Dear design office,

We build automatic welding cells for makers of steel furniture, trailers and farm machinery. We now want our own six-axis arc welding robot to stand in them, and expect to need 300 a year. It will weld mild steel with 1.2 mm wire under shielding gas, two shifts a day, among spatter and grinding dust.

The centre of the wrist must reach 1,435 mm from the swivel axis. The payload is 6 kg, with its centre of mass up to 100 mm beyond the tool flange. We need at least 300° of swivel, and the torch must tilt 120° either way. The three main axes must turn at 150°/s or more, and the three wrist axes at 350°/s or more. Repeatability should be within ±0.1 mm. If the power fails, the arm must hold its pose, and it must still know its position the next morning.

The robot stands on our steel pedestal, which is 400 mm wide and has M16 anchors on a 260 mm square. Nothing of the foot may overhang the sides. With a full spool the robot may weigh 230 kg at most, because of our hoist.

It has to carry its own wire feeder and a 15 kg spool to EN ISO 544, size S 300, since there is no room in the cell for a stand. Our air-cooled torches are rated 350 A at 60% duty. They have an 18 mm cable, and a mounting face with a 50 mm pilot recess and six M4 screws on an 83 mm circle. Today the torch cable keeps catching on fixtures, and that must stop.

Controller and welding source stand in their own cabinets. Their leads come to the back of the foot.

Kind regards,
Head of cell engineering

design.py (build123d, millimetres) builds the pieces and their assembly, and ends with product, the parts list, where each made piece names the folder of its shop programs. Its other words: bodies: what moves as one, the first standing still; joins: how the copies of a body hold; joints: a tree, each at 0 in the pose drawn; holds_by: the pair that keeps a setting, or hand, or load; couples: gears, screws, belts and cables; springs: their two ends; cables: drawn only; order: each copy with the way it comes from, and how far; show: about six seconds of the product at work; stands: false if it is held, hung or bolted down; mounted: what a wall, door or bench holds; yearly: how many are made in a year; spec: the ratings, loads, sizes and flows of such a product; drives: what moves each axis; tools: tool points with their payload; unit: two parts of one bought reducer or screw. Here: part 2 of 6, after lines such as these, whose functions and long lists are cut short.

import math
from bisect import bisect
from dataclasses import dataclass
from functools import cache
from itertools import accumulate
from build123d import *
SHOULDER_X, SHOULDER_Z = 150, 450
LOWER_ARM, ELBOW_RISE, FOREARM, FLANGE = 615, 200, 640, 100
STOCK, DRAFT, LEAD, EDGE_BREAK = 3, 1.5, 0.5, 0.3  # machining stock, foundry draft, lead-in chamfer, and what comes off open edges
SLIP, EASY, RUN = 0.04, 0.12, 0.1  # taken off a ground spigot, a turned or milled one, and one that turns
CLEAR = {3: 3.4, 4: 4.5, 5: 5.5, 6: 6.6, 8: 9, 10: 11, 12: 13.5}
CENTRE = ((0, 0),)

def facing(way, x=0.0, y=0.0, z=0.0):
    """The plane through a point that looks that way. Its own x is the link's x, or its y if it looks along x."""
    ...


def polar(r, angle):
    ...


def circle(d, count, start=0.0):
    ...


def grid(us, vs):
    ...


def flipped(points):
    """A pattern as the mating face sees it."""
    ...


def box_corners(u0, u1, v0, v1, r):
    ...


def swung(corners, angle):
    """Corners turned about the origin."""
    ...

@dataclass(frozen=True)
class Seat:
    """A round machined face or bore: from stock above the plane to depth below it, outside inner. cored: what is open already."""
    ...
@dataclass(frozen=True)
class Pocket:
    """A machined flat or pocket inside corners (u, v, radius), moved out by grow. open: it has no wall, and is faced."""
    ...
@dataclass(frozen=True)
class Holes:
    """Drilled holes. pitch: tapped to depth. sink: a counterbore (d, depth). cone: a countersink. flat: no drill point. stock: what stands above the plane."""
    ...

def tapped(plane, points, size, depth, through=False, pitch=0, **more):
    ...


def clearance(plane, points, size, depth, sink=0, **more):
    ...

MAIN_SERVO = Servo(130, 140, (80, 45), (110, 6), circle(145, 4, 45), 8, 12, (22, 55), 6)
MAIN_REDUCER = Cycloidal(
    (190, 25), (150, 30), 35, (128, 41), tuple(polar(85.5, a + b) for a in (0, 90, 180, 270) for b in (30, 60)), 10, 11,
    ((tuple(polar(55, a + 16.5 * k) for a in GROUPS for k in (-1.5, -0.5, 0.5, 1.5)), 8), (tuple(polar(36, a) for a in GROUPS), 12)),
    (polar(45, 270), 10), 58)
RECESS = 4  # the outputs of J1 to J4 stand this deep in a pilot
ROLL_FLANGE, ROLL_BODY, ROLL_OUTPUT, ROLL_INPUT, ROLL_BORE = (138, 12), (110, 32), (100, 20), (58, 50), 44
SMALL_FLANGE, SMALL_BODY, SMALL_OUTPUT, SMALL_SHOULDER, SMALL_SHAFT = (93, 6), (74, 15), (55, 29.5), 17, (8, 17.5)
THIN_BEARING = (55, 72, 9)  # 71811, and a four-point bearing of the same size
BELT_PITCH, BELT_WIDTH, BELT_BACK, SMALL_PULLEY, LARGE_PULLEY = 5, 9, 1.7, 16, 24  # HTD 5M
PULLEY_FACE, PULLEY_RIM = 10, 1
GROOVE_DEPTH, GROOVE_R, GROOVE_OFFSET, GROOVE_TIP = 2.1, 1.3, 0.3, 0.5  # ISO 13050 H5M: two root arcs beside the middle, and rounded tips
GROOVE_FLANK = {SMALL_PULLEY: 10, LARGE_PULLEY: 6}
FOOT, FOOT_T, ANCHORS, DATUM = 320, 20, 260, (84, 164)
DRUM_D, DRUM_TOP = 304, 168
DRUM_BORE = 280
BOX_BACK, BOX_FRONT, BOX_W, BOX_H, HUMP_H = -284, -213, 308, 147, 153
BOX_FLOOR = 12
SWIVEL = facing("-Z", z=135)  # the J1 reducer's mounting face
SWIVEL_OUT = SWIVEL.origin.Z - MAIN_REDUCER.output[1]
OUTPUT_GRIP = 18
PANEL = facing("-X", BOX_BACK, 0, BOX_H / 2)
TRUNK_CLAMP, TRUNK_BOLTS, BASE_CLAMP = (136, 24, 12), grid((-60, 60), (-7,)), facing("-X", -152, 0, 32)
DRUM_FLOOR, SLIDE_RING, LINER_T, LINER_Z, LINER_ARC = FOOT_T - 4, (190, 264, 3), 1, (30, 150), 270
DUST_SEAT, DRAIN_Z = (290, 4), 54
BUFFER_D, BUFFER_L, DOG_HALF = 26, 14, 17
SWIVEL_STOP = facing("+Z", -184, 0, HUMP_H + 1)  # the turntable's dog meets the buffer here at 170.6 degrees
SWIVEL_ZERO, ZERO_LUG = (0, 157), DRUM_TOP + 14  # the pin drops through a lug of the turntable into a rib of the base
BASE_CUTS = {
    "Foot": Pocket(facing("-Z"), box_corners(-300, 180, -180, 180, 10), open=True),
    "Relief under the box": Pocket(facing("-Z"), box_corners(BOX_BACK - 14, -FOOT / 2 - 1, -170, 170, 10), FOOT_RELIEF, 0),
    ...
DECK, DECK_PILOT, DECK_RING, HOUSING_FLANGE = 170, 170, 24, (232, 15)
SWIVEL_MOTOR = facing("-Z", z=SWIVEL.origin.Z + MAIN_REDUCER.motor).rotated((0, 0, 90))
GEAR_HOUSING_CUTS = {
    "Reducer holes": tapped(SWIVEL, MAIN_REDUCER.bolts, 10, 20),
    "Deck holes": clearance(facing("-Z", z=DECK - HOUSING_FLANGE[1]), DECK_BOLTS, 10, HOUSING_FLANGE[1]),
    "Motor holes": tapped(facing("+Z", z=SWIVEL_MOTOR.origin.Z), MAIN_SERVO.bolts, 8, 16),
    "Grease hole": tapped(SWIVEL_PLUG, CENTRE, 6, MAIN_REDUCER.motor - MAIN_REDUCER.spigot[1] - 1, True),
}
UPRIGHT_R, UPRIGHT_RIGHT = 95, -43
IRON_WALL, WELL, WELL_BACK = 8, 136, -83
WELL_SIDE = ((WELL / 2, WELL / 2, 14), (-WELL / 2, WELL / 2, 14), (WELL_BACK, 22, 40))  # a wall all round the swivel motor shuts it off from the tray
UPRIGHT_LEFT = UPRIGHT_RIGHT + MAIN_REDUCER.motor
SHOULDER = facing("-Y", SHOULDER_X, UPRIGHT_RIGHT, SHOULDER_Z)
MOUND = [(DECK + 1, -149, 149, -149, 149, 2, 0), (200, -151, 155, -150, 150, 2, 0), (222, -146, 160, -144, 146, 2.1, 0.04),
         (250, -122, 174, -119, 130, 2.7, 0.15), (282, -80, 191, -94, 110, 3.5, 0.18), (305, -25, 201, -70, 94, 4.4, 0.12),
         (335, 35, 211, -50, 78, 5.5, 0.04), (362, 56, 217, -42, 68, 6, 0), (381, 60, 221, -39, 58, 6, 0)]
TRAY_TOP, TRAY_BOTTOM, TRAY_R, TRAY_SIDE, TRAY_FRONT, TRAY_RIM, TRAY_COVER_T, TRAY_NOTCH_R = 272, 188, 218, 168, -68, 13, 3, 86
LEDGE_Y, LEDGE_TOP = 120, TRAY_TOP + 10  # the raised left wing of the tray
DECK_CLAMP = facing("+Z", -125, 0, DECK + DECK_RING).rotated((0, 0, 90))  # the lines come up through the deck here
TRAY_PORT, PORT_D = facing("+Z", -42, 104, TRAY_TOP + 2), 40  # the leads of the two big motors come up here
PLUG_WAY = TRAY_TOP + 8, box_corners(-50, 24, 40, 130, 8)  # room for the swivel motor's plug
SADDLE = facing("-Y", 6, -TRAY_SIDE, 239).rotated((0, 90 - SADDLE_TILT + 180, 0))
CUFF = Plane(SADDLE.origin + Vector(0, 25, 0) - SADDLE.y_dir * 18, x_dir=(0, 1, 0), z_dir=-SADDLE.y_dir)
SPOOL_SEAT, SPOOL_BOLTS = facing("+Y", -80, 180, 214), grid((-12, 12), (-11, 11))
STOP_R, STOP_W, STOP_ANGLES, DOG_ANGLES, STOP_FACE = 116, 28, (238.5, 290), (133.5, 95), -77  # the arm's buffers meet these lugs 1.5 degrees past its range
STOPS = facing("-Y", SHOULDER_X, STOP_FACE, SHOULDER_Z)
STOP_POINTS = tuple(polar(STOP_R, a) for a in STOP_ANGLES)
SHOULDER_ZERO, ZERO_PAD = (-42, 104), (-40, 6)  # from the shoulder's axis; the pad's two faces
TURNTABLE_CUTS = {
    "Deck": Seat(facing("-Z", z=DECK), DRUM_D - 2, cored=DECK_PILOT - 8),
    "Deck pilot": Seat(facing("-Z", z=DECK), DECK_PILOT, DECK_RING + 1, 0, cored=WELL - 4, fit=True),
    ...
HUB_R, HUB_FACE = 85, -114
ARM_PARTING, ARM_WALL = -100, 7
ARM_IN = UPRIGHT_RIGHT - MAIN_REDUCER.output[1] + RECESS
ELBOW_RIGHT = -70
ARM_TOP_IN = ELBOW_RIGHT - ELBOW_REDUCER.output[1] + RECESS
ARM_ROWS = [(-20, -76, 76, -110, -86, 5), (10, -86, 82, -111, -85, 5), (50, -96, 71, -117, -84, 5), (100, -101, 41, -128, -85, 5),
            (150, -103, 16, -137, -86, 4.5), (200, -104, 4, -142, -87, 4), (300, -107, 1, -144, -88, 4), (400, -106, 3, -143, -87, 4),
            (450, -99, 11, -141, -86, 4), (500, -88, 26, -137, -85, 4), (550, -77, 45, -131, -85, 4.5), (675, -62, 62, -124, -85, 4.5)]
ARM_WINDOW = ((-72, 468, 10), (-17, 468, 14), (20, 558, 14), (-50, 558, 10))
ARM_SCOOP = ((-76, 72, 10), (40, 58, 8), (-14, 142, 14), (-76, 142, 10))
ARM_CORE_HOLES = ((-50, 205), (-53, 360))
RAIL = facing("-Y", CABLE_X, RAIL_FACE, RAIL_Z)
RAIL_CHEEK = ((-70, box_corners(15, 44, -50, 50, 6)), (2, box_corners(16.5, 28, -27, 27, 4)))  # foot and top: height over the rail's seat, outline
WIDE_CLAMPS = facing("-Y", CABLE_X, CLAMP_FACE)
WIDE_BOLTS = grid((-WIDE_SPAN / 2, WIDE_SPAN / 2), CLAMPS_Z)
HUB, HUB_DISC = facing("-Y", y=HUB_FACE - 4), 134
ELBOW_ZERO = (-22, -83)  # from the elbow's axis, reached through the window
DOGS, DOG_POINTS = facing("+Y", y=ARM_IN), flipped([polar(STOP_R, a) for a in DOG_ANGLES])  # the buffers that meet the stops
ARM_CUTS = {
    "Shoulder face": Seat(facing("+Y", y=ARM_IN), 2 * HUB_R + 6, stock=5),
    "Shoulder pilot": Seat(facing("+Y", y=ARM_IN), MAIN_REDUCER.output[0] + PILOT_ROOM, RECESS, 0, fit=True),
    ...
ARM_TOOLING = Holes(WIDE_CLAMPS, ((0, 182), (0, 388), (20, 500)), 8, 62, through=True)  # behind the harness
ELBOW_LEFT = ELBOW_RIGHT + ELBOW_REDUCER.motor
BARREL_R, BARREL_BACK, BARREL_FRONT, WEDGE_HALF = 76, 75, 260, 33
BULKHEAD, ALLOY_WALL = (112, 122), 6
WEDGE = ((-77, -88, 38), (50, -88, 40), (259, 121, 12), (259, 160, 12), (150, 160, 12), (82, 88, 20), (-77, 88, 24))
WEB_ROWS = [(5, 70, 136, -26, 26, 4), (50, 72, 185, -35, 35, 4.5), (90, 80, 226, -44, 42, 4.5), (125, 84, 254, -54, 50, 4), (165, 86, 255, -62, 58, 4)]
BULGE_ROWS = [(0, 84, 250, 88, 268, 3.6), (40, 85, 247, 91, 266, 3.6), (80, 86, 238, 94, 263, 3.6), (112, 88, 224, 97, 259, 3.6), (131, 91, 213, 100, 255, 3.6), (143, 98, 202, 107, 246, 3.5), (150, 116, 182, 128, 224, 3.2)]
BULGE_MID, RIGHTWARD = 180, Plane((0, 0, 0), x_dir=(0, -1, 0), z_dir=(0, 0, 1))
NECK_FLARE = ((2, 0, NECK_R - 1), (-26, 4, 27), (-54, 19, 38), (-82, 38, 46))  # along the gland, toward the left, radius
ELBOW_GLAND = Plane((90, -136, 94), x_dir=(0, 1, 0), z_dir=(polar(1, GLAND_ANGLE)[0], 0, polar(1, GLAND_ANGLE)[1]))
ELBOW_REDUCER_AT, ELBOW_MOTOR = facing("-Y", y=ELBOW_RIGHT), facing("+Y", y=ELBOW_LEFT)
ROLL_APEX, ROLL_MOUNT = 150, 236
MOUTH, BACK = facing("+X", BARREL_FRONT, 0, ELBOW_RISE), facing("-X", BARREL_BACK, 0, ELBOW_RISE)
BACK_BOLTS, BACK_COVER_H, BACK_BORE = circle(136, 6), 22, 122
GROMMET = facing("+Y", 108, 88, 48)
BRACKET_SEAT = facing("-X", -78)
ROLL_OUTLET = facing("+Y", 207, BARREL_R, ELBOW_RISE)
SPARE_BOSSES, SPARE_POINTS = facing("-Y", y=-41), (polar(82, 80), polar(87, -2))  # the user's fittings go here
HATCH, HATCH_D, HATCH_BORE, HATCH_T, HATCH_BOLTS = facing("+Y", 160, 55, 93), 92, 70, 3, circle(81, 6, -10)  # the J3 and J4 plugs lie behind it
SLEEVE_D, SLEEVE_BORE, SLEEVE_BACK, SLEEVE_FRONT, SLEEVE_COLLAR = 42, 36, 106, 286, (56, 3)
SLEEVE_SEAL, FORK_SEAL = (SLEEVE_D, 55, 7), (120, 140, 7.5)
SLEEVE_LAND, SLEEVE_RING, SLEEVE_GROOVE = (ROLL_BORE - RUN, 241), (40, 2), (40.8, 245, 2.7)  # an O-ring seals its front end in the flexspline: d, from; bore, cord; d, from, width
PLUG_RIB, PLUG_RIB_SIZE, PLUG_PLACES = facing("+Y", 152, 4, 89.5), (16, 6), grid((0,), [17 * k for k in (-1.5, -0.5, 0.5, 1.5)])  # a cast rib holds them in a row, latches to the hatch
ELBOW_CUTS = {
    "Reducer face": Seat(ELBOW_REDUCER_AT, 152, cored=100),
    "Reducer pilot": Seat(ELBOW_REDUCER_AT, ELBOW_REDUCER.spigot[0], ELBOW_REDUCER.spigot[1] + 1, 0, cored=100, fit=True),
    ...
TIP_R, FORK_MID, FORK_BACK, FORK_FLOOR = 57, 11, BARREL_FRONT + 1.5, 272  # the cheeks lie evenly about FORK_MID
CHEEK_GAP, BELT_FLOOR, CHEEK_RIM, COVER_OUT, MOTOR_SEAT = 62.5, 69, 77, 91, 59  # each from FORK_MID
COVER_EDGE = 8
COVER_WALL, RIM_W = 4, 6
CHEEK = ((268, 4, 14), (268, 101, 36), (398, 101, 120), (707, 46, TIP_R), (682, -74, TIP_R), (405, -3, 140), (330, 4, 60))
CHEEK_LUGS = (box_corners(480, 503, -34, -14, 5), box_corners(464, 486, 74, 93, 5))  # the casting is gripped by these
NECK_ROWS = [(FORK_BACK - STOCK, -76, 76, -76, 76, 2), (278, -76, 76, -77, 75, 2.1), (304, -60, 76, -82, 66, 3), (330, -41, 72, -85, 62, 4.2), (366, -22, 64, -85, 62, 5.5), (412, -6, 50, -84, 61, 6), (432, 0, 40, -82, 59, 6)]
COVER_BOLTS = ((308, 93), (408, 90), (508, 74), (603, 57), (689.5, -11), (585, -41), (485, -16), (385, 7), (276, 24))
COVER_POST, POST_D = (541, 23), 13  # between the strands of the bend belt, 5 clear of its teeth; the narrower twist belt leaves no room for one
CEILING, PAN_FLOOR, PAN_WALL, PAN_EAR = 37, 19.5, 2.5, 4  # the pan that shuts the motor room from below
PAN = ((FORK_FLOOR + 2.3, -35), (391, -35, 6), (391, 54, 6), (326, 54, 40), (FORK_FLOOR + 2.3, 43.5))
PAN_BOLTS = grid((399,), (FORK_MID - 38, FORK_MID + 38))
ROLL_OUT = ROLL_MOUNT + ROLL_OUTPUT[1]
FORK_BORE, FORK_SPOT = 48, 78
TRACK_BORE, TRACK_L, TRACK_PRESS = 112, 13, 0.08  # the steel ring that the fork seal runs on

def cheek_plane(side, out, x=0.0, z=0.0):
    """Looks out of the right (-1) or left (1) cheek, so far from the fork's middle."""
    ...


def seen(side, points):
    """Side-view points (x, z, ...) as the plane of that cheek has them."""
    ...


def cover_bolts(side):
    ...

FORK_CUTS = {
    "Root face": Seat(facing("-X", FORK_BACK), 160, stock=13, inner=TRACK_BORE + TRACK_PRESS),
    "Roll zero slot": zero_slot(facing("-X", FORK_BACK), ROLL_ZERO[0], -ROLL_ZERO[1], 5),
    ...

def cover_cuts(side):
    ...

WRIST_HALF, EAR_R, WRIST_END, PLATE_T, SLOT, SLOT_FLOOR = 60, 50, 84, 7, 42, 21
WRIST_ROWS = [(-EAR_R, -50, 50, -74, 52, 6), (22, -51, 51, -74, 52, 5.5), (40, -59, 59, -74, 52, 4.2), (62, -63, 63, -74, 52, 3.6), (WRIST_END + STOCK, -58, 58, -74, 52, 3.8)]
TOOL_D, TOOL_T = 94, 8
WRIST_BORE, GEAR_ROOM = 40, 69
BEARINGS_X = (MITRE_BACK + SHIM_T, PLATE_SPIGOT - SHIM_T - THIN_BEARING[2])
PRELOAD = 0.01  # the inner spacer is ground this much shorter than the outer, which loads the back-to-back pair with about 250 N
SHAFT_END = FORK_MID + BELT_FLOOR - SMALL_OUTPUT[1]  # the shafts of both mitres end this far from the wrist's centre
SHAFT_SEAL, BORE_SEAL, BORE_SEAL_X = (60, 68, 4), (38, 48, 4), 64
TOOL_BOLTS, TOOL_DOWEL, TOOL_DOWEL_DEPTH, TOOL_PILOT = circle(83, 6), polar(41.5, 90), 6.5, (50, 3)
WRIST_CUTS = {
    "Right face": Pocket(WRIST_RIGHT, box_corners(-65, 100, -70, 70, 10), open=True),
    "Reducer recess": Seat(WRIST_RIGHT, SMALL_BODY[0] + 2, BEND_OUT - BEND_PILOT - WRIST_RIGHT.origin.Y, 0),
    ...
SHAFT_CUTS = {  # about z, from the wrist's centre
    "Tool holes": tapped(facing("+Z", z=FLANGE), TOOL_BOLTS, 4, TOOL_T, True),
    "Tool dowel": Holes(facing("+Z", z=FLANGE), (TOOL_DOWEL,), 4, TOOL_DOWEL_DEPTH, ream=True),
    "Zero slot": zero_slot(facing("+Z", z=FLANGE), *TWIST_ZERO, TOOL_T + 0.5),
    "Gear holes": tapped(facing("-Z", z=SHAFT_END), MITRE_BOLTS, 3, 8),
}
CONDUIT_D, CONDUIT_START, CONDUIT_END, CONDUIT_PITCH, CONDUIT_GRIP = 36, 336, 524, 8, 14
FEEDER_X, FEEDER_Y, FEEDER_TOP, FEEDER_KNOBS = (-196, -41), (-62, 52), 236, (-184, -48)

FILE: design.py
FEEDER_DOOR = ((-186, 219, 2), (-186, 160, 8), (-168, 136, 4), (-66, 136, 6), (-47, 165, 10), (-47, 219, 2))
DOOR_SCREWS = ((-170, 214), (-116, 214), (-70, 214), (-181, 187), (-168, 146), (-107, 145), (-66, 146), (-52, 186))
FEEDER_INLET, FEEDER_MOTOR_SOCKET, WIRE_CONDUIT = facing("-X", FEEDER_X[0] - 16, 0, ELBOW_RISE), facing("+X", -78, 106, 178), 9
PIN_START, PIN_END, PIN_NUT, WIRE_GUIDE, GAS_NIPPLE = -38, 62, 5, 1.4, facing("+Y", -5, 24, ELBOW_RISE)
LINER_D, LINER_SEAT, GAS_BORE = 4, (-20, -7), 13  # the wire liner's end lies in a close seat, and the gas flows round it beyond
SPOOL_X, SPOOL_Z, SPOOL_D, SPOOL_W, SPOOL_BORE, SPOOL_DOG = -213, 368, 300, 103, 50.5, (44.5, 10)  # EN ISO 544 spool S 300 at its widest and tightest; radius and size of its driving hole
SHELL_R, SHELL_DEPTH, SHELL_SHEET, SHELL_WALL, SHELL_DRAFT, SHELL_EDGE, SEAM_GAP = 167, 67, 4, 3, 3, 20, 1.5  # the wall is what forming leaves of the sheet; the seam stays open when both rims stray
SPOOL_AT = facing("+Y", SPOOL_X, SPOOL_SEAT.origin.Y, SPOOL_Z)
CARRIER_T, CARRIER_R = 8, 10  # the plate, and the inside of its bend
CARRIER_HEAD, CARRIER_TOP, CARRIER_REACH = (-151, -49), 175, 132  # from the spool's axis
OUTLET_STUD, INLET_STUD = 15, 11  # the threads of the conduit's couplings at the spool and at the feeder
CARRIER_SIDE = ((CARRIER_HEAD[1], -113, 2), (161, 92, 8), (161, 180, 8), (99, 180, 8), (CARRIER_HEAD[0], -69, 8))
CARRIER_FOOT = tuple(SPOOL_AT.to_local_coords(SPOOL_SEAT.origin))[:2]
SHELL_SEAM, SHELL_BOLTS = SPOOL_SEAT.origin.Y + CARRIER_T + SHELL_DEPTH, swung(grid((-110, 110), (-30, 30)), 45)
AXLE_BOLTS, AXLE_FLANGE, AXLE_D, AXLE_END = circle(18, 3, 90), (68, 8), 30, 20
REEL_D, REEL_L, REEL_FLANGE, REEL_BEARING, REEL_CHAMBER, BRAKE_T = 50, 119, (110, 5), 64, 36, 2  # the hub that turns with the spool
BRAKE_SPRING = {"wire": 2.5, "outer": 28, "active_coils": 4, "free_length": 42, "fitted_length": 26}  # 96 N, which brakes with 1.6 N m
REEL_Z, COLLAR_Z = CARRIER_T + AXLE_FLANGE[1] + BRAKE_T, REEL_BEARING + BRAKE_T + BRAKE_SPRING["fitted_length"]
WIRE_OUTLET = facing("-Y", sum(CARRIER_HEAD) / 2, -CARRIER_TOP, REEL_Z + REEL_FLANGE[1] + SPOOL_W / 2)


# ================================================================ modelling tools
def section(x, y0, y1, z0, z1, n, egg, mid, slope):
    """The outline across X at x. n: 2 is an ellipse, 6 nearly square; egg narrows it toward y1. Both halves lean in from mid, for draft."""
    y, half, edges = (y0 + y1) / 2, (y1 - y0) / 2, []
    for high in (z1 - mid, z0 - mid):
        lean = min(slope * abs(high), 0.6 * half)
        turns = [k * math.pi / 200 for k in range(201)]
        rise = [abs(math.sin(t)) ** (2 / n) if 0 < k < 200 else 0 for k, t in enumerate(turns)]
        across = [math.copysign(abs(math.cos(t)) ** (2 / n), math.cos(t)) for t in turns]
        fine = [(x, y + (half - lean * r) * u, mid + high * r * (1 - egg * u)) for u, r in zip(across, rise)]
        run = [0, *accumulate(math.dist(a, b) for a, b in zip(fine, fine[1:]))]
        spots = [(bisect(run, s := run[-1] * k / 12) - 1, s) for k in range(1, 12)]
        points = [Vector(fine[0]), *(Vector(fine[i]) + (Vector(fine[i + 1]) - Vector(fine[i])) * ((s - run[i]) / (run[i + 1] - run[i])) for i, s in spots), Vector(fine[-1])]
        ways = [Vector(0, -lean, way * high).normalized() * (run[-1] / 12) for way in (1, -1)]
        edges.append(Edge.make_spline(points, ways, parameters=list(range(13)), scale=False))
    return Wire(edges)


def barrel_end(row, depth, mid):
    """Rows that close an end as a barrel about the section's height."""
    x, y0, y1, z0, z1, *rest = row
    y = (y0 + y1) / 2
    return [(x + depth * (1 - math.sqrt(1 - f * f)), y + (y0 - y) * f, y + (y1 - y) * f, *(mid + (z - mid) * (1 - 0.9 * (1 - f) ** 4) for z in (z0, z1)), *rest)
            for f in (0.12, 0.2, 0.3, 0.4, 0.5, 0.6, 0.7, 0.8, 0.87, 0.93, 0.97, 0.99, 1)]


def even(rows, count):
    """Rows at even steps, on curves that pass through the given ones and never overshoot them."""
    steps = [math.hypot(b[0] - a[0], max(abs(v - u) for u, v in zip(a[1:5], b[1:5]))) for a, b in zip(rows, rows[1:])]
    rates = [[(v - u) / h for u, v in zip(a, b)] for a, b, h in zip(rows, rows[1:], steps)]
    slopes = [rates[0], *([2 * p * q / (p + q) if p * q > 0 else 0 for p, q in zip(a, b)] for a, b in zip(rates, rates[1:])), rates[-1]]
    out = []
    for i in range(count):
        s, k = i * sum(steps) / (count - 1), 0
        while k < len(steps) - 1 and s > steps[k]:
            s, k = s - steps[k], k + 1
        t, h = s / steps[k], steps[k]
        out.append([(1 + 2 * t) * (1 - t) ** 2 * a + t * (1 - t) ** 2 * h * p + t * t * (3 - 2 * t) * b + t * t * (t - 1) * h * q
                    for a, b, p, q in zip(rows[k], rows[k + 1], slopes[k], slopes[k + 1])])
    return out


UPWARD, FORWARD = Plane((0, 0, 0), x_dir=(0, 0, 1), z_dir=(0, 1, 0)), Plane.XZ


def lofted(rows, at, mid=0.0, wall=0.0, start=0, end=0, count=14, span=None):
    """A smooth body through rows, parted at mid. start, end: radius of a barrel there. wall, span: the room inside it, and from where to where."""
    rows = [(*r, 0)[:7] for r in rows]
    if start:
        rows = barrel_end(rows[0], start, mid) + rows[1:]
    if end:
        rows = rows[:-1] + barrel_end(rows[-1], -end, mid)[::-1]
    if wall:
        rows = [r for r in even(rows, 60) if span[0] <= r[0] <= span[1]]
        near = [(rows[max(k - 1, 0)], rows[min(k + 1, len(rows) - 1)]) for k in range(len(rows))]
        rows = [(r[0], *(r[i] + wall * math.hypot(1, (b[i] - a[i]) / (b[0] - a[0])) * (1 if i % 2 else -1) for i in range(1, 5)), *r[5:]) for r, (a, b) in zip(rows, near)]
    rows = even(rows, count)
    near = [(rows[max(k - 1, 0)], rows[min(k + 1, count - 1)]) for k in range(count)]
    steep = [min(math.hypot(1, max(abs(b[1] - a[1]), abs(b[2] - a[2])) / (b[0] - a[0])), 4) for a, b in near]
    return Solid.make_loft([at * section(*r, mid, math.tan(math.radians(DRAFT)) * s) for r, s in zip(rows, steep)])


def outline(corners, grow=0.0):
    """A flat outline through corners (u, v) or (u, v, radius), moved out by grow."""
    points = [Vector(*c[:2]) for c in corners]
    sense = math.copysign(1, sum(a.cross(b).Z for a, b in zip(points, points[1:] + points[:1])))
    bends = []
    for k, corner in enumerate(corners):
        a, b = (points[k] - points[k - 1]).normalized(), (points[(k + 1) % len(points)] - points[k]).normalized()
        turn = math.atan2(a.cross(b).Z, a.dot(b))
        out = (Vector(a.Y, -a.X) + Vector(b.Y, -b.X)).normalized() * sense
        at = points[k] + out * (grow / math.cos(turn / 2))
        r = max(corner[2] + grow * sense * math.copysign(1, turn), 1) if len(corner) > 2 else 0
        reach = r * abs(math.tan(turn / 2))
        bends.append((at - a * reach, at + (b - a) * (r * math.tan(abs(turn) / 4) / (2 * math.cos(turn / 2))), at + b * reach))
    edges = []
    for before, bend in zip(bends[-1:] + bends, bends):
        edges.append(Edge.make_line(before[2], bend[0]))
        if (bend[0] - bend[2]).length > 1e-6:
            edges.append(Edge.make_three_point_arc(*bend))
    face = Face(Wire(edges))
    return face if face.normal_at().Z > 0 else -face


def prism(plane, corners, height, grow=0.0, taper=0.0, edge=0.0):
    """An outline drawn out of its plane, with draft, and rounded at its far end."""
    with BuildPart() as part:
        extrude(plane * outline(corners, grow), height, plane.z_dir, taper=taper)
        if edge:
            fillet(part.faces().filter_by(plane).sort_by(Axis(plane.origin, plane.z_dir))[-1].edges(), edge)
    return part.part


def drafted(corners, right, left, grow=0.0, taper=DRAFT, edge=0.0, parting=0.0):
    """A side view (x, z) drawn from the parting out to y = right and y = left."""
    with BuildPart() as part:
        if right < parting:
            add(prism(facing("-Y", y=parting), corners, parting - right, grow, taper, edge))
        if left > parting:
            add(prism(facing("+Y", y=parting), seen(1, corners), left - parting, grow, taper, edge))
    return part.part


def turned(profile, plane=Plane.XY):
    """A solid of revolution about the plane's normal. profile: (diameter, height) or (diameter, height, radius)."""
    face = Plane.XZ * outline([(p[0] / 2, *p[1:]) for p in profile])
    return plane * Solid.revolve(face, 360, Axis.Z)


def rod(plane, d, low, high, d_high=None):
    return turned([(0, low), (d, low), (d_high or d, high), (0, high)], plane)


def boss(plane, d, height, edge=2):
    """A cast boss with draft: d across at its end, which lies in the plane."""
    return turned([(0, -height), (d + 2 * height * math.tan(math.radians(2 * DRAFT)), -height), (d, 0, edge), (0, 0)], plane)


def at_points(plane, points):
    return [plane.shift_origin(plane.from_local_coords(Vector(u, v))) for u, v in points]


def drill_depths(holes):
    """How deep the full size goes, the drill's size, and how deep its shoulder goes."""
    if holes.pitch:
        core = round(holes.d - holes.pitch + 0.01, 1)
        return (holes.depth + 2 * holes.pitch, core, holes.depth + 4 * holes.pitch) if holes.through else (holes.depth, core, holes.depth + 3 * holes.pitch)
    if holes.ream:
        return (holes.depth + 1, holes.d - 0.2, holes.depth + 2) if holes.through else (holes.depth, holes.d - 0.2, holes.depth + 1.5)
    return holes.depth + holes.through, holes.d, holes.depth + holes.through


def cutter(feature):
    """What a machined feature takes away."""
    if isinstance(feature, Pocket):
        return [prism(feature.plane.offset(-feature.depth), feature.corners, feature.depth + feature.stock, feature.grow)]
    if isinstance(feature, Seat):
        d, top = feature.d, feature.stock
        wall = [(d, -LEAD), (d + 2 * LEAD, 0)] + ([(d + 2 * LEAD, top)] if top else []) if feature.fit else [(d, top)]
        profile = [(feature.inner, -feature.depth), (d, -feature.depth), *wall, (feature.inner, top)]
    else:
        full, drill, shoulder = drill_depths(feature)
        profile = [(0, -shoulder - (0.3 * drill if drill <= 25 and not feature.flat else 0)), (drill, -shoulder)]
        profile += [(drill, -full), (feature.d, -full)] if drill < feature.d else []
        if feature.sink:
            profile += [(feature.d, -feature.sink[1]), (feature.sink[0], -feature.sink[1]), (feature.sink[0], feature.stock)]
        elif feature.cone:
            profile += [(feature.d, (feature.d - feature.cone) / 2), (feature.cone, 0)]
        else:
            profile += [(feature.d, feature.stock)]
        profile += [(0, feature.stock)]
    return [turned(profile, plane) for plane in at_points(feature.plane, feature.points)]


def machine(cuts):
    """Cuts flats, then seats, then holes out of the part that is being built."""
    for kind in (Pocket, Seat, Holes):
        if tools := [tool for feature in cuts.values() if isinstance(feature, kind) for tool in cutter(feature)]:
            add(tools, mode=Mode.SUBTRACT)


def plain_holes(plane, points, d, depth):
    return [rod(p, d, -depth, 0) for p in at_points(plane, points)]


def bent_strip(path, thickness, width):
    """Sheet that follows a path (u, v, inside radius) in Plane.XZ, lies on its left, and is centred across it."""
    points = [Vector(*p[:2]) for p in path]
    ways = [(b - a).normalized() for a, b in zip(points, points[1:])]
    near, far = [], []
    for k, point in enumerate(points):
        a, b = ways[max(k - 1, 0)], ways[min(k, len(ways) - 1)]
        left = (Vector(-a.Y, a.X) + Vector(-b.Y, b.X)) * (thickness / (1 + a.dot(b)))
        radii = [(path[k][2] + thickness * (a.cross(b).Z * sign > 0),) if len(path[k]) > 2 else () for sign in (1, -1)]
        near.append((point.X, point.Y, *radii[0]))
        far.append((point.X + left.X, point.Y + left.Y, *radii[1]))
    return prism(Plane.XZ.offset(-width / 2), near + far[::-1], width)


# ================================================================ castings: skin, cored room, machining
@cache
def base_skin():
    with BuildPart() as skin:
        floor = facing("+Z", z=-STOCK)
        add(prism(floor, box_corners(-FOOT / 2, FOOT / 2, -FOOT / 2, FOOT / 2, 12), FOOT_T + STOCK, taper=DRAFT, edge=3))
        add(prism(floor, box_corners(BOX_FRONT - 20, -100, -BOX_W / 2 + 1, BOX_W / 2 - 1, 5), FOOT_T + STOCK, taper=DRAFT))
        add(prism(floor, box_corners(-DATUM[0] / 2, DATUM[0] / 2, -DATUM[1], DATUM[1], 3), FOOT_T + STOCK - 1, taper=DRAFT))
        add(prism(floor, box_corners(0, DATUM[1], -DATUM[0] / 2, DATUM[0] / 2, 3), FOOT_T + STOCK - 1, taper=DRAFT))
        add(turned([(0, 5), (DRUM_D + 14, 5), (DRUM_D + 12, FOOT_T - 1), (DRUM_D, FOOT_T + 4, 8), (DRUM_D - 6, DRUM_TOP + STOCK), (0, DRUM_TOP + STOCK)]))
        add(prism(floor, box_corners(-206, -40, -104, 104, 44), HUMP_H + STOCK, taper=DRAFT, edge=10))
        add(boss(SWIVEL_STOP.offset(STOCK), BUFFER_D + 6, 8))
        add(prism(floor, box_corners(-12, 12, DRUM_BORE / 2 - 10, SWIVEL_ZERO[1] + 10, 7), HUMP_H + STOCK, taper=1))
        box = ((BOX_BACK - STOCK - 4, -BOX_W / 2 - 2, 5), (BOX_FRONT, -BOX_W / 2 - 2, 14), (-195, -101, 8), (-150, -101, 8))
        add(prism(floor, box + seen(1, box)[::-1], BOX_H + STOCK, taper=1, edge=2))
        split(bisect_by=PANEL.offset(STOCK), keep=Keep.BOTTOM)
    return skin.part


@cache
def base_room():
    """The harness rolls in the ring between pedestal and drum."""
    with BuildPart() as room:
        top = SWIVEL_OUT + RECESS + STOCK
        add(turned([(0, top), (156, top, 3), (172, DRUM_FLOOR, 8), (DRUM_BORE, DRUM_FLOOR, 8), (DRUM_BORE, DRUM_TOP + 40), (0, DRUM_TOP + 40)]))
        half = ((BOX_BACK + 16, -144, 6), (BOX_FRONT - 6, -144, 8), (-201, -91, 12), (-96, -91, 12))
        add(prism(facing("+Z", z=BOX_FLOOR), half + seen(1, half)[::-1], BOX_H - 21, edge=4))
        add(prism(facing("+X", BOX_BACK - 40), box_corners(-133, 133, FOOT_T - 3, BOX_H - 17, 8), 60))
        under = SWIVEL_OUT - OUTPUT_GRIP - STOCK
        add(turned([(0, -40), (152, -40), (152, -STOCK), (134, under, 3), (0, under)]))
        add(rod(facing("-X", z=DRAIN_Z), 28, 60, 95))  # the drain hose passes the pedestal here
    return room.part


def make_base():
    with BuildPart() as base:
        add(base_skin())
        add(base_room(), mode=Mode.SUBTRACT)
        machine(BASE_CUTS)
    return base.part


def tray_outline(r, back, grow=0.0):
    """Plan of the cable tray: an arc about the swivel axis between two wings."""
    side, shoulder = TRAY_SIDE + 2 + grow, polar(r + grow, 150)
    with BuildSketch() as plan:
        with BuildLine():
            ThreePointArc(shoulder, (-r - grow, 0), flipped([shoulder])[0])
            Polyline(flipped([shoulder])[0], (back - grow, -side), (14 + grow, -side), (0, 100), (-50 + grow, side), (back - grow, side), shoulder)
        make_face()
    return plan.face()


def tray_body(grow=0.0):
    with BuildPart() as tray:
        loft([Pos(0, 0, TRAY_BOTTOM - 3) * tray_outline(TRAY_R - 36, -148, grow), Pos(0, 0, TRAY_TOP + 8) * tray_outline(TRAY_R + 1, -176, grow)], ruled=True)
    return tray.part


def saddle_block(grow=0.0):
    corners = [SADDLE.from_local_coords(Vector(u, v)) for u, v, _ in box_corners(-54, 54, -22, 22, 0)]
    return drafted([(p.X, p.Z, 8) for p in corners], -TRAY_SIDE - STOCK - grow, 0, grow, 1)


@cache
def turntable_skin():
    with BuildPart() as skin:
        add(lofted(MOUND, UPWARD, count=36))
        add(drafted(box_corners(-260, 260, 100, MOUND[-1][0] - 0.5, 5), -200, 200, taper=2), mode=Mode.INTERSECT)
        reach = UPRIGHT_R + 1
        upright = ((SHOULDER_X - reach, 340, 10), (SHOULDER_X + 38, 322, 10), (SHOULDER_X + reach, SHOULDER_Z - 24, 92), (SHOULDER_X + reach, SHOULDER_Z + reach, reach - 1), (SHOULDER_X - reach, SHOULDER_Z + reach, reach - 1))
        add(drafted(upright, UPRIGHT_RIGHT - STOCK, UPRIGHT_LEFT + STOCK))
        add(drafted(box_corners(92, 124, 500, 566, 6), *ZERO_PAD, edge=3))
        add(drafted(box_corners(-10, 10, ZERO_LUG, ZERO_LUG + 18, 4), 0, SWIVEL_ZERO[1] + 8, taper=0.8))
        with BuildPart() as tray:
            add(tray_body())
            add(drafted(box_corners(-260, 60, TRAY_BOTTOM - 2, TRAY_TOP + STOCK + 3, 5), -200, 200, taper=1), mode=Mode.INTERSECT)
        add(saddle_block())
        add(prism(facing("+Y", y=LEDGE_Y - STOCK), seen(1, box_corners(-172, TRAY_FRONT, TRAY_TOP - 8, LEDGE_TOP + 1, 4)), TRAY_SIDE - LEDGE_Y + STOCK, taper=1))
        x, y, z = SPOOL_SEAT.origin
        add(drafted(box_corners(x - 25, x + 25, z - 24, z + 24, 12), 0, y + STOCK, taper=0.8))
        add(drafted(((140, 175, 1), (154, 175, 1), (154, 157, 4), (190, 157, 4), (190, 246, 4), (140, 246, 4)), -DOG_HALF, DOG_HALF))  # dog of the swivel stop
        with BuildPart():  # lifting lugs
            add(drafted(box_corners(70, 140, 197, 226, 6), -172, 172, taper=1))
            flank = ((128, -160, 3), (120, -171, 3), (92, -171, 3), (76, -148, 3))
            add(prism(facing("+Z", z=190), flank + seen(1, flank)[::-1], 40), mode=Mode.INTERSECT)
        add(drafted(box_corners(40, 72, 193, 214, 5), -147, 0, taper=1, edge=1))
        lug = box_corners(STOP_R - STOP_W / 2, STOP_R + STOP_W / 2, -STOP_W / 2, STOP_W / 2, 3)
        add([prism(STOPS.offset(STOP_FACE), swung(lug, angle), -STOP_FACE, 2, DRAFT, 1.5) for angle in STOP_ANGLES])
        add(turned([(0, DECK - STOCK), (DRUM_D - 9, DECK - STOCK), (DRUM_D - 8, DECK + 5), (0, DECK + 5)]))
    return skin.part


@cache
def turntable_room():
    """Motor well, cable tray, the hollow of the upright and the gear room of the shoulder."""
    with BuildPart() as room:
        add(lofted(MOUND, UPWARD, wall=IRON_WALL, span=(DECK + 8, 368), count=34))
        add(prism(facing("+Z", z=PLUG_WAY[0] - IRON_WALL), PLUG_WAY[1], 100, IRON_WALL), mode=Mode.SUBTRACT)
        add(prism(facing("+Z", z=TRAY_TOP - 10), box_corners(-TRAY_R, TRAY_FRONT + 12, -TRAY_SIDE, TRAY_SIDE, 5), 60), mode=Mode.SUBTRACT)  # the cover bears on metal all round
        add([boss(p, STOP_W + 6, 36) for p in at_points(STOPS.reverse().offset(50), flipped(STOP_POINTS))], mode=Mode.SUBTRACT)
        with BuildPart() as tray:
            add(tray_body(-IRON_WALL - 1))
            add(rod(Plane.XY, 600, TRAY_BOTTOM + 9, TRAY_TOP - 12), mode=Mode.INTERSECT)
            with BuildPart():
                extrude(Pos(0, 0, TRAY_TOP - 13) * tray_outline(TRAY_R + 1, -176, -TRAY_RIM - 5), 60, (0, 0, 1))
                split(bisect_by=facing("-X", TRAY_FRONT - 10))
                split(bisect_by=facing("-Y", y=LEDGE_Y - 18))
        add(rod(CUFF, 58, -26, 36), mode=Mode.SUBTRACT)
        add(rod(CUFF, 34, -70, -17))
        add(rod(TRAY_PORT, PORT_D + 14, -13, 0), mode=Mode.SUBTRACT)
        add(rod(TRAY_PORT, PORT_D - 6, -34, 46))
        add(rod(Plane.XY, 240, DECK - 5, DECK + DECK_RING), mode=Mode.SUBTRACT)
        add(prism(DECK_CLAMP.reverse(), box_corners(-70, 70, -30, 30, 6), DECK_RING), mode=Mode.SUBTRACT)
        well, sill = WELL_SIDE + seen(1, WELL_SIDE)[::-1], facing("+Z", z=DECK + DECK_RING - 2)
        add([prism(sill, well, 200, IRON_WALL), rod(sill, DECK_PILOT + 2 * IRON_WALL, 0, IRON_WALL + STOCK)], mode=Mode.SUBTRACT)
        add(rod(sill, DECK_PILOT - 2 * STOCK, -62, 0))
        add(prism(sill.offset(-1), well, 400))
        add(prism(facing("+Z", z=PLUG_WAY[0]), PLUG_WAY[1], 100))
        add(prism(DECK_CLAMP.offset(-60), box_corners(-50, 50, -10, 10, 9), 70))
        add(prism(DECK_CLAMP, centred(*TRUNK_CLAMP[:2], 3), TRUNK_CLAMP[2], 3))
        add(turned([(0, -95), (104, -95), (104, -28), (144, -28), (144, 35), (0, 35)], SHOULDER))
    return room.part


def make_turntable():
    with BuildPart() as turntable:
        add(turntable_skin())
        add(turntable_room(), mode=Mode.SUBTRACT)
        machine(TURNTABLE_CUTS)
    return turntable.part


@cache
def lower_arm_skin():
    with BuildPart() as skin:
        add(lofted(ARM_ROWS, UPWARD, ARM_PARTING, end=62, count=40))
        part = facing("+Y", y=ARM_PARTING)
        inner, outer = ARM_IN + STOCK - ARM_PARTING, HUB_FACE - ARM_PARTING
        add(turned([(0, outer), (2 * HUB_R, outer, 5), (2 * HUB_R + 1, 0), (2 * HUB_R - 0.5, inner), (0, inner)], part))
        add(boss(facing("+Y", 0, ARM_TOP_IN + STOCK, LOWER_ARM), 114, 20))
        add(prism(facing("+Y", y=HUB_FACE - 31.5), seen(1, ARM_SCOOP), 30, 1, 4, 3), mode=Mode.SUBTRACT)
        add(boss(HUB.offset(2), HUB_DISC, 12, 1))
        add([boss(p, BUFFER_D, inner - 1) for p in at_points(DOGS.offset(STOCK), DOG_POINTS)])
        add([boss(p, 16, 12) for p in at_points(DOGS, flipped([SHOULDER_ZERO]))])
        add([boss(p, 22, 24) for p in at_points(WIDE_CLAMPS.offset(2), WIDE_BOLTS)])
        for side in (-1, 1):  # the cheeks that carry the rail over the harness
            loft([RAIL.offset(lift) * outline([(side * u, v, r) for u, v, r in corners]) for lift, corners in RAIL_CHEEK], ruled=True)
    return skin.part


@cache
def lower_arm_room():
    with BuildPart() as room:
        add(lofted(ARM_ROWS, UPWARD, ARM_PARTING, ARM_WALL, span=(152, 572), count=14))
        add([rod(p, 24, -18, 0) for p in at_points(WIDE_CLAMPS, WIDE_BOLTS)], mode=Mode.SUBTRACT)
        add(prism(facing("-Y", y=-115), ARM_WINDOW, 55))
        add([rod(p, 36, -55, 0) for p in at_points(facing("-Y", y=-110), ARM_CORE_HOLES)])
    return room.part


def make_lower_arm():
    with BuildPart() as arm:
        add(lower_arm_skin())
        add(lower_arm_room(), mode=Mode.SUBTRACT)
        machine(ARM_CUTS | {"Tooling holes": ARM_TOOLING})
    return arm.part

@cache
def elbow_skin():
    with BuildPart() as skin:
        add(drafted(WEDGE, -WEDGE_HALF, WEDGE_HALF, edge=8))
        add(lofted(WEB_ROWS, UPWARD, count=20))
        add(rod(BACK, 2 * BARREL_R, BARREL_BACK - BARREL_FRONT - STOCK, STOCK))
        add(lofted(BULGE_ROWS, RIGHTWARD, BULGE_MID, count=24))
        add(turned([(0, -70), (154, -70), (153, -38), (143, -22, 30), (142, STOCK), (0, STOCK)], ELBOW_REDUCER_AT))
        add(drafted(box_corners(-68, 68, -68, 68, 16), 0, ELBOW_LEFT + STOCK))
        add(drafted(box_corners(ROLL_APEX - 35, ROLL_APEX + 35, ELBOW_RISE - 35, ELBOW_RISE + 35, 8), 0, BARREL_R + STOCK))
        add(drafted(box_corners(BRACKET_SEAT.origin.X - STOCK, -50, -56, 54, 3), -27, 27))
        add(drafted(box_corners(150, 194, 250, ELBOW_RISE + BARREL_R + 2, 4), -30, 16, edge=2))
        add([drafted(box_corners(138, 182, 86, 112, 6), -116, 0, edge=4), drafted(box_corners(128, 172, 244, 267, 5), -100, 0, edge=3)])  # pads under and on the bulge
        add(boss(GROMMET.offset(2), 35, 70))
        add([boss(p, 20, 2 - SPARE_BOSSES.origin.Y) for p in at_points(SPARE_BOSSES.offset(2), SPARE_POINTS)])
        add([boss(p, 16, -ELBOW_RIGHT) for p in at_points(ELBOW_REDUCER_AT, [ELBOW_ZERO])])
        add(boss(HATCH.offset(STOCK), HATCH_D, 30))
        add([boss(p, 26, 26) for p in at_points(HATCH.offset(-1), [polar(HATCH_D / 2 + 2, 139)])])  # web to the grommet's boss
        add(boss(ROLL_OUTLET.offset(STOCK), 20, 10))
        add(drafted(box_corners(BARREL_BACK + 6, BULKHEAD[0], 246, 271, 7), -45, 45, edge=5))  # ribs behind the cover's upper screws
        add(Solid.make_loft([ELBOW_GLAND * Wire.make_circle(r, Plane((left, 0, along))) for along, left, r in NECK_FLARE]))
    return skin.part


@cache
def elbow_room():
    """Gear rooms of the elbow and the roll, and the cable room in bulge and wedge."""
    with BuildPart() as room:
        add(lofted(BULGE_ROWS, RIGHTWARD, BULGE_MID, ALLOY_WALL, span=(10, 143), count=12))
        add(drafted(WEDGE, -WEDGE_HALF + ALLOY_WALL, WEDGE_HALF - ALLOY_WALL, -ALLOY_WALL, edge=3))
        add(lofted(WEB_ROWS, UPWARD, wall=ALLOY_WALL, span=(55, 160), count=14))
        add(prism(facing("+Y", y=-60), seen(1, ((-100, -100), (84, -100), (84, 40), (70, 110), (-100, 110))), 120), mode=Mode.SUBTRACT)
        add(rod(BACK, 2 * BARREL_R - 2, BARREL_BACK - BARREL_FRONT, BARREL_BACK - BULKHEAD[0]), mode=Mode.SUBTRACT)
        add(rod(BACK, 2 * BARREL_R - 3, -16, 5), mode=Mode.SUBTRACT)
        wall, room_end = BULKHEAD, ROLL_MOUNT - 19
        steps = [(BACK_BORE - 6, BARREL_BACK - 40), (BACK_BORE - 6, BARREL_BACK + 14), (136, BARREL_BACK + 20), (136, wall[0]), (46, wall[0]), (46, wall[1]),
                 (116, wall[1], 4), (116, 186), (134, 194), (134, room_end), (104, room_end), (104, ROLL_MOUNT + 3), (132, ROLL_MOUNT + 3), (132, BARREL_FRONT + 40)]
        add(turned([(0, steps[0][1]), *steps, (0, steps[-1][1])], facing("+X", 0, 0, ELBOW_RISE)))
        add(turned([(0, -140), (104, -140), (104, -96), (124, -90), (124, -56), (106, -50), (106, 35), (0, 35)], ELBOW_REDUCER_AT))
        add(rod(ELBOW_GLAND, 36, -48, -16))
        add(rod(HATCH, HATCH_BORE, -29, 35))
        add(prism(PLUG_RIB.reverse(), box_corners(-PLUG_RIB_SIZE[0] / 2, PLUG_RIB_SIZE[0] / 2, -85, 42, 2), PLUG_RIB_SIZE[1]), mode=Mode.SUBTRACT)
    return room.part


def make_elbow_housing():
    with BuildPart() as housing:
        add(elbow_skin())
        add(elbow_room(), mode=Mode.SUBTRACT)
        machine(ELBOW_CUTS)
    return housing.part


def belt_room(side):
    """The hollow of a cheek, round the bosses of the cover screws."""
    floor = cheek_plane(side, BELT_FLOOR + 2)
    with BuildPart() as room:
        add(prism(floor.offset(20).reverse(), seen(-side, CHEEK), 20, -RIM_W - 0.9, 2))
        add([rod(p, 12.6, -1, 21, 11) for p in at_points(floor, cover_bolts(side))], mode=Mode.SUBTRACT)
    return room.part


@cache
def fork_skin():
    with BuildPart() as skin:
        add(drafted(CHEEK, FORK_MID - CHEEK_RIM - 2, FORK_MID + CHEEK_RIM + 2, taper=1))
        add(lofted(NECK_ROWS, FORWARD, count=30))
        add(rod(facing("-X", ROLL_OUT - 4), TRACK_BORE + 2 * STOCK, -10, 2))
        add([drafted(lug, FORK_MID - CHEEK_RIM + 2, FORK_MID + CHEEK_RIM - 2, taper=1, edge=1.5) for lug in CHEEK_LUGS])
        add([belt_room(side) for side in (-1, 1)], mode=Mode.SUBTRACT)
    return skin.part


@cache
def fork_room():
    """The gap between the cheeks, the window of the torch cable and the motor room."""
    with BuildPart() as room:
        right, left = FORK_MID - CHEEK_GAP, FORK_MID + CHEEK_GAP
        add(prism(facing("+Z", z=-110), ((402, right, 45), (740, right), (740, left), (402, left, 45)), 240))
        mouths = ((FORK_FLOOR + 2, -41, 47, -54), (330, -39, 58, -66), (452, right + 0.5, left - 0.5, -100))
        loft([facing("+X", x) * outline(((y0, z0, 26), (y1, z0, 26), (y1, CEILING, 3), (y0, CEILING, 3))) for x, y0, y1, z0 in mouths], ruled=True)
        add(rod(facing("+X"), FORK_SPOT - 2, FORK_FLOOR - 2, FORK_FLOOR + 3), mode=Mode.SUBTRACT)
        half = ((286, 10 - MOTOR_SEAT, 5), (408, 10 - MOTOR_SEAT, 5), (395, 34 - MOTOR_SEAT, 20))
        add(prism(facing("+Z", 0, FORK_MID, 42), half + seen(1, half)[::-1], 50))
        add([rod(p, 12, 0, 16) for p in at_points(facing("+Z", z=CEILING), PAN_BOLTS)], mode=Mode.SUBTRACT)
        add(prism(facing("+Z", z=30), ((297, -28, 8), (386, -28, 8), (386, 50, 8), (324, 50, 40), (297, 44.5, 8)), 15))
        add(rod(facing("+X"), FORK_BORE - 6, ROLL_OUT - 45, FORK_FLOOR + 6))
        add(rod(cheek_plane(1, 0, FOREARM), SMALL_BODY[0] - 6, -CHEEK_RIM - 20, CHEEK_RIM + 20))
    return room.part


def make_fork():
    with BuildPart() as fork:
        add(fork_skin())
        add(fork_room(), mode=Mode.SUBTRACT)
        machine(FORK_CUTS)
        add(rod(facing("+X"), FORK_SPOT, FORK_FLOOR, FORK_FLOOR + 8), mode=Mode.SUBTRACT)
    return fork.part


@cache
def cover_skin(side):
    return prism(cheek_plane(side, CHEEK_RIM - 2), seen(side, CHEEK), COVER_OUT - CHEEK_RIM + 2, -1.3, DRAFT, COVER_EDGE)


@cache
def cover_room(side):
    with BuildPart() as room:
        start = cheek_plane(side, CHEEK_RIM - 10)
        add(prism(start, seen(side, CHEEK), COVER_OUT - COVER_WALL + 0.5 - CHEEK_RIM + 10, -RIM_W - 0.5, edge=3))
        add([rod(p, 15 if k < len(COVER_BOLTS) else POST_D, -1, 30) for k, p in enumerate(at_points(start, cover_bolts(side)))], mode=Mode.SUBTRACT)
    return room.part


def make_cheek_cover(side):
    with BuildPart() as cover:
        add(cover_skin(side))
        add(cover_room(side), mode=Mode.SUBTRACT)
        machine(cover_cuts(side))
    return cover.part


def make_right_cover():
    return make_cheek_cover(-1)


def make_left_cover():
    return make_cheek_cover(1)


@cache
def wrist_skin():
    return lofted(WRIST_ROWS, FORWARD, -FORK_MID, start=EAR_R, count=24)


@cache
def wrist_room():
    with BuildPart() as room:
        add(prism(facing("+Z", z=-80), ((-80, -SLOT / 2), (SLOT_FLOOR, -SLOT / 2, 4), (SLOT_FLOOR, SLOT / 2, 4), (-80, SLOT / 2)), 160))
        add(turned([(0, 10), (35, 10), (35, SLOT_FLOOR + 7), (63, SLOT_FLOOR + 7), (63, WRIST_END + 35), (0, WRIST_END + 35)], facing("+X")))
        add(rod(facing("+Y"), 62, SLOT / 2 + 7, 105))
    return room.part


def make_wrist_body():
    with BuildPart() as wrist:
        add(wrist_skin())
        add(wrist_room(), mode=Mode.SUBTRACT)
        machine(WRIST_CUTS)
    return wrist.part


# ================================================================ turned and milled pieces
def chamfered(profile, size=LEAD):
    """A turned profile with every outside corner broken."""
    points = [Vector(d / 2, z) for d, z in profile]
    sense = sum(a.cross(b).Z for a, b in zip(points, points[1:] + points[:1]))
    out = []
    for k, p in enumerate(points):
        a, b = (p - points[k - 1]).normalized(), (points[(k + 1) % len(points)] - p).normalized()
        out += [p - a * size, p + b * size] if p.X and a.cross(b).Z * math.copysign(1, sense) > 0.99 else [p]
    return [(2 * p.X, p.Y) for p in out]


def ring_profile(bore, d, height, size=0.3):
    return chamfered([(bore, 0), (d, 0), (d, height), (bore, height)], size)


def turned_part(profile, cuts=None):
    with BuildPart() as part:
        revolve(Plane.XZ * outline([(p[0] / 2, *p[1:]) for p in profile]), Axis.Z)
        machine(cuts or {})
    return part.part


def gear_housing_profile():
    low, high, spigot = SWIVEL.origin.Z, SWIVEL_MOTOR.origin.Z, MAIN_REDUCER.spigot
    return chamfered([(spigot[0], low), (MAIN_REDUCER.flange[0], low), (MAIN_REDUCER.flange[0], DECK - HOUSING_FLANGE[1]), (HOUSING_FLANGE[0], DECK - HOUSING_FLANGE[1]),
                      (HOUSING_FLANGE[0], DECK), (DECK_PILOT - EASY, DECK), (DECK_PILOT - EASY, high), (MAIN_SERVO.pilot[0], high),
                      (MAIN_SERVO.pilot[0], low + spigot[1] + 1), (spigot[0], low + spigot[1] + 1)], 1)


def make_swivel_gear_housing():
    return turned_part(gear_housing_profile(), GEAR_HOUSING_CUTS)


GUARD_RING, GUARD_WALL = ring_profile(MAIN_REDUCER.spigot[0] + EASY, MAIN_REDUCER.flange[0], 11, 1), (MAIN_REDUCER.flange[0] - MAIN_REDUCER.spigot[0]) / 2
GUARD_CUTS = {f"Set screw hole at {a}": tapped(Plane((*polar(MAIN_REDUCER.flange[0] / 2, a), 5.5), (0, 0, 1), (*polar(1, a), 0)), CENTRE, 5, GUARD_WALL, True) for a in (150, 210)}


def make_shoulder_ring():
    """Covers the screws of the shoulder reducer."""
    return turned_part(GUARD_RING, GUARD_CUTS)


BACK_GROMMET, BACK_COVER_T = (30, 19), 4
BACK_COVER = [(BACK_BORE - 8, -4), (BACK_BORE - 1.1, -4), (BACK_BORE - 0.1, -3.5), (BACK_BORE - 0.1, 0), (2 * BARREL_R, 0), (2 * BARREL_R, 15, 9), (56, BACK_COVER_H, 60),
              (BACK_GROMMET[0], BACK_COVER_H), (BACK_GROMMET[0], BACK_COVER_H - BACK_COVER_T), (40, BACK_COVER_H - BACK_COVER_T), (48, 15), (BACK_BORE - 8, 13)]
SERVICE_PORT, SERVICE_GROMMET = facing("+Z", 40, 0, 19), (16, 12)  # the gas hose and the feeder's lead come out here
BACK_COVER_CUTS = {"Screw holes": clearance(facing("+Z", z=17), BACK_BOLTS, 4, 17, 8), "Grommet seat": Seat(SERVICE_PORT, 26),
                   "Grommet hole": Holes(SERVICE_PORT, CENTRE, SERVICE_GROMMET[0], 6, through=True)}


def make_elbow_cover():
    return turned_part(BACK_COVER, BACK_COVER_CUTS)


SLEEVE = chamfered([(SLEEVE_BORE, SLEEVE_BACK), (SLEEVE_D, SLEEVE_BACK), (SLEEVE_D, SLEEVE_LAND[1] - 3), SLEEVE_LAND, (SLEEVE_LAND[0], ROLL_OUT - SLEEVE_COLLAR[1]), (SLEEVE_COLLAR[0] - SLIP, ROLL_OUT - SLEEVE_COLLAR[1]),
                    (SLEEVE_COLLAR[0] - SLIP, ROLL_OUT), (SLEEVE_D, ROLL_OUT), (SLEEVE_D, SLEEVE_FRONT), (SLEEVE_BORE, SLEEVE_FRONT)])
SLEEVE_CUTS = {"Notch for the pin": Pocket(facing("+Y", 0, SLEEVE_COLLAR[0] / 2, ROLL_OUT - SLEEVE_COLLAR[1] / 2), box_corners(-1.8, 1.8, -5, 5, 1.75), 4, 0)}
LEAD_BORE = SLEEVE_BORE - 3  # plastic at both ends keeps the leads off the sleeve's edges
SEAL_TRACK = [(TRACK_BORE, 0), (FORK_SEAL[0] - 4, 0), (FORK_SEAL[0], 3.5), (FORK_SEAL[0], TRACK_L), (TRACK_BORE + 2, TRACK_L), (TRACK_BORE, TRACK_L - 1)]


def make_cable_sleeve():
    root, start, width = SLEEVE_GROOVE
    with BuildPart() as sleeve:
        add(turned_part(SLEEVE, SLEEVE_CUTS))
        add(turned([(root, start), (ROLL_BORE, start), (ROLL_BORE, start + width), (root, start + width)]), mode=Mode.SUBTRACT)
    return sleeve.part


def make_conduit_socket():
    """Holds the torch conduit, and its pan shuts the wrist motors, their plugs and their leads off from the arc.
    Open above and behind, it slides onto the cable sleeve once they are plugged in."""
    axis, back, stop, cup = facing("+X"), FORK_FLOOR + 0.3, CONDUIT_START - CONDUIT_GRIP, SLEEVE_D + 0.3
    floor, slot = facing("+Z", z=PAN_FLOOR), 15
    with BuildPart() as socket:
        add(turned([(0, back), (cup + 2 * PAN_WALL, back), (cup + 2 * PAN_WALL, stop), (SLEEVE_D, CONDUIT_START, 1), (0, CONDUIT_START)], axis))
        add(prism(floor.reverse(), box_corners(back, stop, -slot - PAN_WALL, slot + PAN_WALL, 1), 10))
        add([prism(floor, PAN, CEILING - PAN_FLOOR), prism(floor, box_corners(back, back + 10, -31, 31, 1), PAN_WALL)])
        add([prism(facing("+Z", x, y, CEILING - PAN_EAR), box_corners(-14, 5, -5, 5, 4), PAN_EAR) for x, y in PAN_BOLTS])
        add(prism(floor.offset(PAN_WALL), ((back - 3, PAN[0][1]), *PAN[1:-1], (back - 3, PAN[-1][1] - 1)), CEILING, -PAN_WALL), mode=Mode.SUBTRACT)
        add(turned([(0, back), (cup + 1, back), (cup, back + LEAD), (cup, stop - 6), (LEAD_BORE, stop - PAN_WALL), (LEAD_BORE, stop), (CONDUIT_D, stop), (CONDUIT_D, CONDUIT_START), (0, CONDUIT_START)], axis), mode=Mode.SUBTRACT)
        add(prism(facing("+Z", z=8), box_corners(back - 8, stop - 7, -slot, slot, 4), PAN_FLOOR), mode=Mode.SUBTRACT)
        add(plain_holes(facing("+Z", z=CEILING), PAN_BOLTS, CLEAR[4], PAN_EAR), mode=Mode.SUBTRACT)
    return socket.part


def make_seal_track():
    """Hardened and ground; its cone leads it through the lip."""
    return turned_part(SEAL_TRACK)


def pulley_d(teeth):
    return round(teeth * BELT_PITCH / math.pi - 1.14, 2)  # HTD 5M: the cords lie 0.57 over the teeth


def pulley_profile(teeth):
    d = pulley_d(teeth)
    return [(SMALL_SHAFT[0], -PULLEY_RIM), (d + 5, -PULLEY_RIM), (d + 5, 0), (d, 0), (d, PULLEY_FACE - 0.3), (d - 0.6, PULLEY_FACE), (SMALL_SHAFT[0], PULLEY_FACE)]


def pulley_cuts(teeth):
    r = pulley_d(teeth) / 2
    return {"Set screw hole": tapped(facing("+X", r, 0, PULLEY_FACE / 2), CENTRE, 4, r - SMALL_SHAFT[0] / 2 + 0.6, True)}


def pulley_teeth(teeth):
    """The section through the grooves."""
    r, flank = pulley_d(teeth) / 2, math.radians(GROOVE_FLANK[teeth])
    root = GROOVE_OFFSET + GROOVE_R * math.tan(math.pi / 4 - flank / 2)
    side = ((r - GROOVE_DEPTH, root, GROOVE_R), (r, root + GROOVE_DEPTH * math.tan(flank)))
    with BuildSketch() as plan:
        Circle(r)
        with PolarLocations(0, teeth):
            add(outline(side + seen(1, side)[::-1]), mode=Mode.SUBTRACT)
        fillet([corner for corner in plan.vertices() if math.hypot(corner.X, corner.Y) > r - 0.01], GROOVE_TIP)
    return plan.face()


def make_pulley(teeth):
    with BuildPart() as pulley:
        add(turned(pulley_profile(teeth)))
        with BuildSketch():
            Circle(pulley_d(teeth))
            add(pulley_teeth(teeth), mode=Mode.SUBTRACT)
        extrude(amount=PULLEY_FACE, mode=Mode.SUBTRACT)
        machine(pulley_cuts(teeth))
    return pulley.part


def make_small_pulley():
    return make_pulley(SMALL_PULLEY)


def make_large_pulley():
    return make_pulley(LARGE_PULLEY)


SHAFT_STEP = BEARINGS_X[1] + THIN_BEARING[2]
HOLLOW_SHAFT = chamfered([(WRIST_BORE, SHAFT_END), (THIN_BEARING[0], SHAFT_END), (THIN_BEARING[0], SHAFT_STEP), (SHAFT_SEAL[0], SHAFT_STEP), (SHAFT_SEAL[0], FLANGE - TOOL_T),
                          (TOOL_D, FLANGE - TOOL_T), (TOOL_D, FLANGE), (TOOL_PILOT[0], FLANGE), (TOOL_PILOT[0], FLANGE - TOOL_PILOT[1]), (BORE_SEAL[1], FLANGE - TOOL_PILOT[1]),
                          (BORE_SEAL[1], BORE_SEAL_X), (WRIST_BORE, BORE_SEAL_X)], 0.4)


def make_hollow_shaft():
    return turned_part(HOLLOW_SHAFT, SHAFT_CUTS)


SPACER_L = BEARINGS_X[1] - BEARINGS_X[0] - THIN_BEARING[2]
INNER_SPACER, OUTER_SPACER = ring_profile(THIN_BEARING[0] + 0.1, 60, SPACER_L - PRELOAD), ring_profile(67, THIN_BEARING[1] - 0.1, SPACER_L)
GEAR_CAP = chamfered([(0, 0), (WRIST_BORE + 0.1, 0), (WRIST_BORE + 0.1, 4), (WRIST_BORE + 5, 4), (WRIST_BORE + 5, 6.5), (0, 6.5)], 0.4)
GUIDE_BORE, GUIDE_L = BORE_SEAL[0] - 4, BORE_SEAL_X + BORE_SEAL[2] + 3 - SLOT_FLOOR
